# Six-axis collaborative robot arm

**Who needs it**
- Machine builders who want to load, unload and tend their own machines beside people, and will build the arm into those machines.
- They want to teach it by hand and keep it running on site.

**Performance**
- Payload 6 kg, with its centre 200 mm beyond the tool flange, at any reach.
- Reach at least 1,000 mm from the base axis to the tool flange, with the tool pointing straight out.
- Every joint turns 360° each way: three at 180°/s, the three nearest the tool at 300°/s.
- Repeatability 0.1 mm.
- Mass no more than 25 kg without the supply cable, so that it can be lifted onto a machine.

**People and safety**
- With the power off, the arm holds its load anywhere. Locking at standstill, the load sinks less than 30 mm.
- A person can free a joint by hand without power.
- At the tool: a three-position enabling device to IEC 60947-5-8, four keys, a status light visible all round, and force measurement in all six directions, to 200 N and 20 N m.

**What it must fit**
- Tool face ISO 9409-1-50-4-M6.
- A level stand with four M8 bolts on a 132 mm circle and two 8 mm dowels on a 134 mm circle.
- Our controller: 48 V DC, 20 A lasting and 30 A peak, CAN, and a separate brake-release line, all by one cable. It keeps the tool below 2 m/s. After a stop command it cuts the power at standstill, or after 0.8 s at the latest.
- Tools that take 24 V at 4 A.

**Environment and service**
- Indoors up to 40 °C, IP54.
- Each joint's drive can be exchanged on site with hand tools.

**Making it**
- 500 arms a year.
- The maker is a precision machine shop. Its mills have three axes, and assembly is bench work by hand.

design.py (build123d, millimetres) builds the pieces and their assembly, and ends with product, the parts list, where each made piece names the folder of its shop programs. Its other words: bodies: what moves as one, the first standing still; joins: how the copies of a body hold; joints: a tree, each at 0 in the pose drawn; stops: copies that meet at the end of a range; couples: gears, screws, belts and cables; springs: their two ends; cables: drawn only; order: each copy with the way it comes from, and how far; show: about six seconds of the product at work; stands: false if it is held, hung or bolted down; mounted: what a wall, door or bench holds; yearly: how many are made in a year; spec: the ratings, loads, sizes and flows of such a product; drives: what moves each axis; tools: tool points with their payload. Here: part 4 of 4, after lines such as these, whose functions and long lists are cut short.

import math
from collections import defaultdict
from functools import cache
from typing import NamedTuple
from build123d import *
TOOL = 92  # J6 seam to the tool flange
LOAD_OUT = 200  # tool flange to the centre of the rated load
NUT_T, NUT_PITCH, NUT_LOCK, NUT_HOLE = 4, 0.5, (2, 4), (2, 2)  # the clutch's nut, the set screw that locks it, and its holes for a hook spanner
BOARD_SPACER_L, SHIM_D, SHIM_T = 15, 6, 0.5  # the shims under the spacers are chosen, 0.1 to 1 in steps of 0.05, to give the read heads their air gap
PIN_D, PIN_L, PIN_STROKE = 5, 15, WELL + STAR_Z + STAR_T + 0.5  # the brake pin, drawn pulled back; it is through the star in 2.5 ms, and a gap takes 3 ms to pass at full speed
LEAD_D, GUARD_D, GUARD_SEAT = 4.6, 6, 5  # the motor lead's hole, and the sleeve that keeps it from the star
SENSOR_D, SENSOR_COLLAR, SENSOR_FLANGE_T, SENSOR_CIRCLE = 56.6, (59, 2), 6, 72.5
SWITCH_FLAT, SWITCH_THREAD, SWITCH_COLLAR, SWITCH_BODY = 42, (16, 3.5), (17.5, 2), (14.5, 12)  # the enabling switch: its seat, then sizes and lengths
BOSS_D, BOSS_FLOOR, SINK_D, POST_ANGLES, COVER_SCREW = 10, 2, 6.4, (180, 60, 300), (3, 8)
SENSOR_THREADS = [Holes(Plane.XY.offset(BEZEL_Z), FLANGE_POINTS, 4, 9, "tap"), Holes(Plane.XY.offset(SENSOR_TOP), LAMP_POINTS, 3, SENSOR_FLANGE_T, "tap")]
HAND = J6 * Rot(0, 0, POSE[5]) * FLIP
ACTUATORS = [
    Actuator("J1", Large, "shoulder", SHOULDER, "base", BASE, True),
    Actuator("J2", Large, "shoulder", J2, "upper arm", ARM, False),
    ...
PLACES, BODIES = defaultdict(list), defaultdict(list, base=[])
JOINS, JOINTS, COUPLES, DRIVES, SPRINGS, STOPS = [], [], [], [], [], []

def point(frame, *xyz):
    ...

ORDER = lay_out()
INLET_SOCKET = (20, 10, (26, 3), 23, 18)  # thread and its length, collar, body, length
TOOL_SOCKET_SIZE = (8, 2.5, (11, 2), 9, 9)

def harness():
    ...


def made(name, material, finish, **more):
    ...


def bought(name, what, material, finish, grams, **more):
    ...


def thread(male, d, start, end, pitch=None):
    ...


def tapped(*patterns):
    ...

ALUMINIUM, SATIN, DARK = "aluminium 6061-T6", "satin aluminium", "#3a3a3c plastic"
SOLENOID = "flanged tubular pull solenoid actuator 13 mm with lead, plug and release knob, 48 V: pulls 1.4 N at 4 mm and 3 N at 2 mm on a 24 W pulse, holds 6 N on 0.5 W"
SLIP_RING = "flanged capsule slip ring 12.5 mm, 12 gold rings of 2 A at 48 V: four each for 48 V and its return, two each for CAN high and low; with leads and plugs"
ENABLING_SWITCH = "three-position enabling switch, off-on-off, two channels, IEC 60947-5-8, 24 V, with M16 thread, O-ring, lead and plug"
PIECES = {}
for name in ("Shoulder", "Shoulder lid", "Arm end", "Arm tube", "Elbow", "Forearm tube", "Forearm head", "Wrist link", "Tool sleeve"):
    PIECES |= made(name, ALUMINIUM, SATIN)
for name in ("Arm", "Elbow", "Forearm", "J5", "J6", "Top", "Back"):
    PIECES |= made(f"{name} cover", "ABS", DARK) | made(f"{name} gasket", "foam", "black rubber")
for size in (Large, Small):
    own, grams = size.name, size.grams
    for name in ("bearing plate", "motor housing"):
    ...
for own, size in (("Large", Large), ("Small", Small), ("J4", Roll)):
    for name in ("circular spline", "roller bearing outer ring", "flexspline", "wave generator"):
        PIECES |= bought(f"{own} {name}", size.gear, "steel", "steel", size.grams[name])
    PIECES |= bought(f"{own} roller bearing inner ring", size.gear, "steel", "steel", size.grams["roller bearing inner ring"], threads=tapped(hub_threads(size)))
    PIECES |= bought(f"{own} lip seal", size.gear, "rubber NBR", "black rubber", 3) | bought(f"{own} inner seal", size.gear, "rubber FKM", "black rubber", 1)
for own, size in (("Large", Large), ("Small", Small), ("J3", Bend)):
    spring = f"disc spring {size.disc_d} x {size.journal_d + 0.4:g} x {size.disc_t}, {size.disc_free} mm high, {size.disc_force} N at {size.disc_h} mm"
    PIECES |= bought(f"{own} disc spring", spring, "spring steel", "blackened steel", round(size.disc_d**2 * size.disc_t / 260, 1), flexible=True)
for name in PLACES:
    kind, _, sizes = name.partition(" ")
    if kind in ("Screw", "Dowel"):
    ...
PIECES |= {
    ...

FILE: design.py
    **made("Brake pin", "tool steel O1", "steel"), **made("Brake spring", "spring steel", "steel"), **made("Tool flange", ALUMINIUM, "polished aluminium"),
    **made("Light ring", "PC", "#7df0c0 plastic"), **made("Button pod", "ABS", DARK), **made("Key", "silicone", "#2030b0 rubber"), **made("Enable button", "silicone", "#d8d8e0 rubber"),
    **made("Base gasket", "foam", "black rubber"), **made("Brake bracket", "aluminium 7075-T6", "aluminium"),
    **made("Slip ring plate", "aluminium 5052-H32", "aluminium"), **bought("Slip ring", SLIP_RING, "PA6", "black plastic", 7), **bought("Slip ring rotor", SLIP_RING, "PA6", "black plastic", 3),
    **bought("Shim", f"shim ring DIN 988 3 x {SHIM_D}, {SHIM_T} mm as a rule, chosen on assembly", "steel", "steel", 0.1),
    **bought("Nut lock screw", "socket set screw M{}x{} with a brass tip".format(*NUT_LOCK), "steel", "blackened steel", 0.1, threads=[thread(True, NUT_LOCK[0], (0, 0, 0), (0, 0, -NUT_LOCK[1]))]),
    **bought("Lead guard", f"insulating sleeve {GUARD_D} x {LEAD_D} x {GUARD_SEAT + BOARD_SPACER_L}", "PA6", "white plastic", 0.3),
    **bought("Cover screw", "sealing socket cap screw M3x8, with an O-ring under its head and a locking patch", "steel", "blackened steel", 0.8, threads=[thread(True, 3, (0, 0, 0), (0, 0, -COVER_SCREW[1]))]),
    **made("Bezel gasket", "foam", "grey rubber"), **made("Wrist board", "FR4", "green plastic"), **made("Lamp board", "FR4", "white plastic"), "Countersunk screw": {"bought": "ISO10642 M3x8"},
    **bought("Brake solenoid", SOLENOID, "steel", "zinc steel", 14), **bought("Solenoid plunger", SOLENOID, "steel", "steel", 1.6),
    **bought("Enabling switch", ENABLING_SWITCH, "PA6", "black plastic", 6, threads=[thread(True, SWITCH_THREAD[0], (0, 0, 0), (0, 0, -SWITCH_THREAD[1]))]), **bought("Enabling plunger", ENABLING_SWITCH, "PA6", "black plastic", 1),
    **bought("Power socket", "single-pole 3.5 mm power contact with its insulated latching plug, to 2.5 mm2, 40 A; pin for 48 V, sleeve for the return", "brass", "red plastic", 1.5),
    **bought("Bus socket", "keyed 4-pole latching socket with its plug, two rows of 2 mm pitch, 3 A a pin", "PA6", "black plastic", 0.6),
    **bought("Motor socket", "keyed 3-pole motor socket with its plug, 20 A, 30 A peak", "PA6", "yellow plastic", 1.5),
    **bought("Brake socket", "keyed 2-pole socket with its plug, 2 mm pitch, 2 A", "PA6", "white plastic", 0.3),
    **bought("Lead socket", "keyed 4-pole socket with its plug, 2 mm pitch, 5 A a pin", "PA6", "white plastic", 0.6),
    **bought("Encoder read head", "magnetic encoder read head chip, 3.3 V", "bakelite", "black plastic", 0.1),
    **bought("Force sensor", "six-axis force and torque sensor, 24 V, measuring 200 N and 20 N m, with overload stops for 2000 N and 100 N m", "aluminium", "aluminium", 220, threads=tapped(*SENSOR_THREADS)),
    **bought("Sensor seal", f"rubber ring seal of square section for a {SENSOR_D} mm shaft", "rubber NBR", "black rubber", 2),
    **bought("Keypad", "self-adhesive foil keypad with four snap dome switches on a resistor ladder", "PET", "black plastic", 2, flexible=True),
    **bought("Arm cable socket", "M23 hybrid panel socket with M20 thread and O-ring, IP67, 48 V 30 A, with bus and signal pairs, earthed by its shell", "brass", "nickel", 45, threads=[thread(True, 20, (0, 0, 0), (0, 0, -INLET_SOCKET[1]))]),
    **bought("Tool socket", "M8 hybrid panel socket with O-ring and cap, IP67, 2 poles for 24 V 4 A and 6 for signals", "brass", "black plastic", 4, threads=[thread(True, 8, (0, 0, 0), (0, 0, -TOOL_SOCKET_SIZE[1]))]),
}
HOME = {joint.name: 0 for joint in ACTUATORS}

product = {
    "name": "Six-axis collaborative robot arm",
    "yearly": 500,
    "pieces": PIECES,
    "bodies": dict(BODIES),
    "joins": JOINS,
    "joints": JOINTS,
    "couples": COUPLES,
    "drives": DRIVES,
    "springs": SPRINGS,
    "stops": STOPS,
    "tools": [{"on": "Tool flange-1", "at": point(HAND, 0, 0, TOOL + LOAD_OUT), "payload_kg": 6}],

    # 48 V PELV, 20 A and 30 A peak, fused in the controller's cabinet, through the arm cable socket, whose shell earths the base. The red and black cores,
    #   2.5 mm2 as far as J3 and 1.5 mm2 beyond, carry it from power socket to power socket, J1 to J6, and by the slip ring (8 A; it passes 3 A and the CAN pair)
    #   to the wrist board. The controller shares it out: any one large joint has its peak torque at full speed (18 A) with 12 A left for the others.
    # The green cable, by the bus sockets: the CAN pair, and RUN, 48 V 3 A, on two cores. RUN alone feeds the brake solenoids, and no board can feed it.
    # The stop button is the cabinet's. The drives slow the arm into the cabinet's brake resistor, which stays on the arm's side of the contactors. Its safety
    #   relay watches the ramp, and opens them and RUN at standstill, after 0.8 s at the latest; the springs then set the brake pins. The slowest stop is J2's,
    #   stretched out and lowering the rated load: 0.36 s from the tool's top speed of 2 m/s, which the controller keeps, and 0.68 s from 180 degrees a second.
    #   If the mains fail, the pins fall in at speed and the clutches slip: J2's holds twice the load, and stops it from 2 m/s within 10 degrees.
    # The controller also keeps the mean running torque of J1 to J3 within their gear's rating, by slowing a cycle that stays at full reach with the rated load.
    # 12 V 0.2 A and 3.3 V 0.1 A on each driver board, from its own converter: gate drivers, controller with its oscillator, the three encoder read heads.
    #   The rings read one turn; board and controller both store the turn count, and ask for a check after a joint was moved without power.
    # Motors: three half bridges on the joint's board, by the black lead to its motor socket: 14 A and 18 A peak, 6 A and 11 A in the wrist.
    #   The shunt is read both ways, so the current stays under control while a motor brakes or lowers its load.
    # Brakes: from RUN by the brake socket to a low-side switch on the same board, which pulls for 50 ms and then chops down to 0.5 W.
    # Wrist board: 24 V 4 A for the tool, from a converter of its own through a shunt, whose monitor reports the current and stops that converter at 4.5 A;
    #   the board's controller switches it off after 1 s over 4.1 A. 24 V 1 A for force sensor and lamp board. The keypad goes to the board's inputs.
    # Enabling switch: each contact has a controller of its own, with its own test pulses, 3.3 V, oscillator and transceiver. The two compare their readings,
    #   and each sends its own signed, counted message; the cabinet stops the arm unless both say "on" every 10 ms (category 3).
    # The tool socket has two protected outputs, two inputs and RS-485, which a TVS array clamps at its plug
    "cables": harness(),
    "order": ORDER,
    "show": [
        {"move": {"J2": -30, "J3": 20, "J5": 10}, "seconds": 1},
        {"move": {"J1": 100, "J2": -20, "J3": 35, "J4": 60, "J5": 50}, "seconds": 1.4},
        {"move": {"J6": 360}, "seconds": 1.4},
        {"move": {"J1": 0, "J2": -25, "J3": 15, "J4": 0, "J5": 0, "J6": 60}, "seconds": 1.4},
        {"move": HOME, "seconds": 0.8},
        {"move": {f"{name} brake": PIN_STROKE for name in HOME}, "seconds": 0.2},
    ],
    "stands": False,
    "mounted": ["Base-1"],
    "spec": {
        "grams": 21000,
        "volts": 48, "ip": 54, "mates": [["Tool flange-1", "PCD 50"]],
        "loads": [{"on": "Tool flange-1", "newtons": 60, "way": [0, 0, -1], "at": point(HAND, 0, 0, TOOL + LOAD_OUT)}],
    },
}
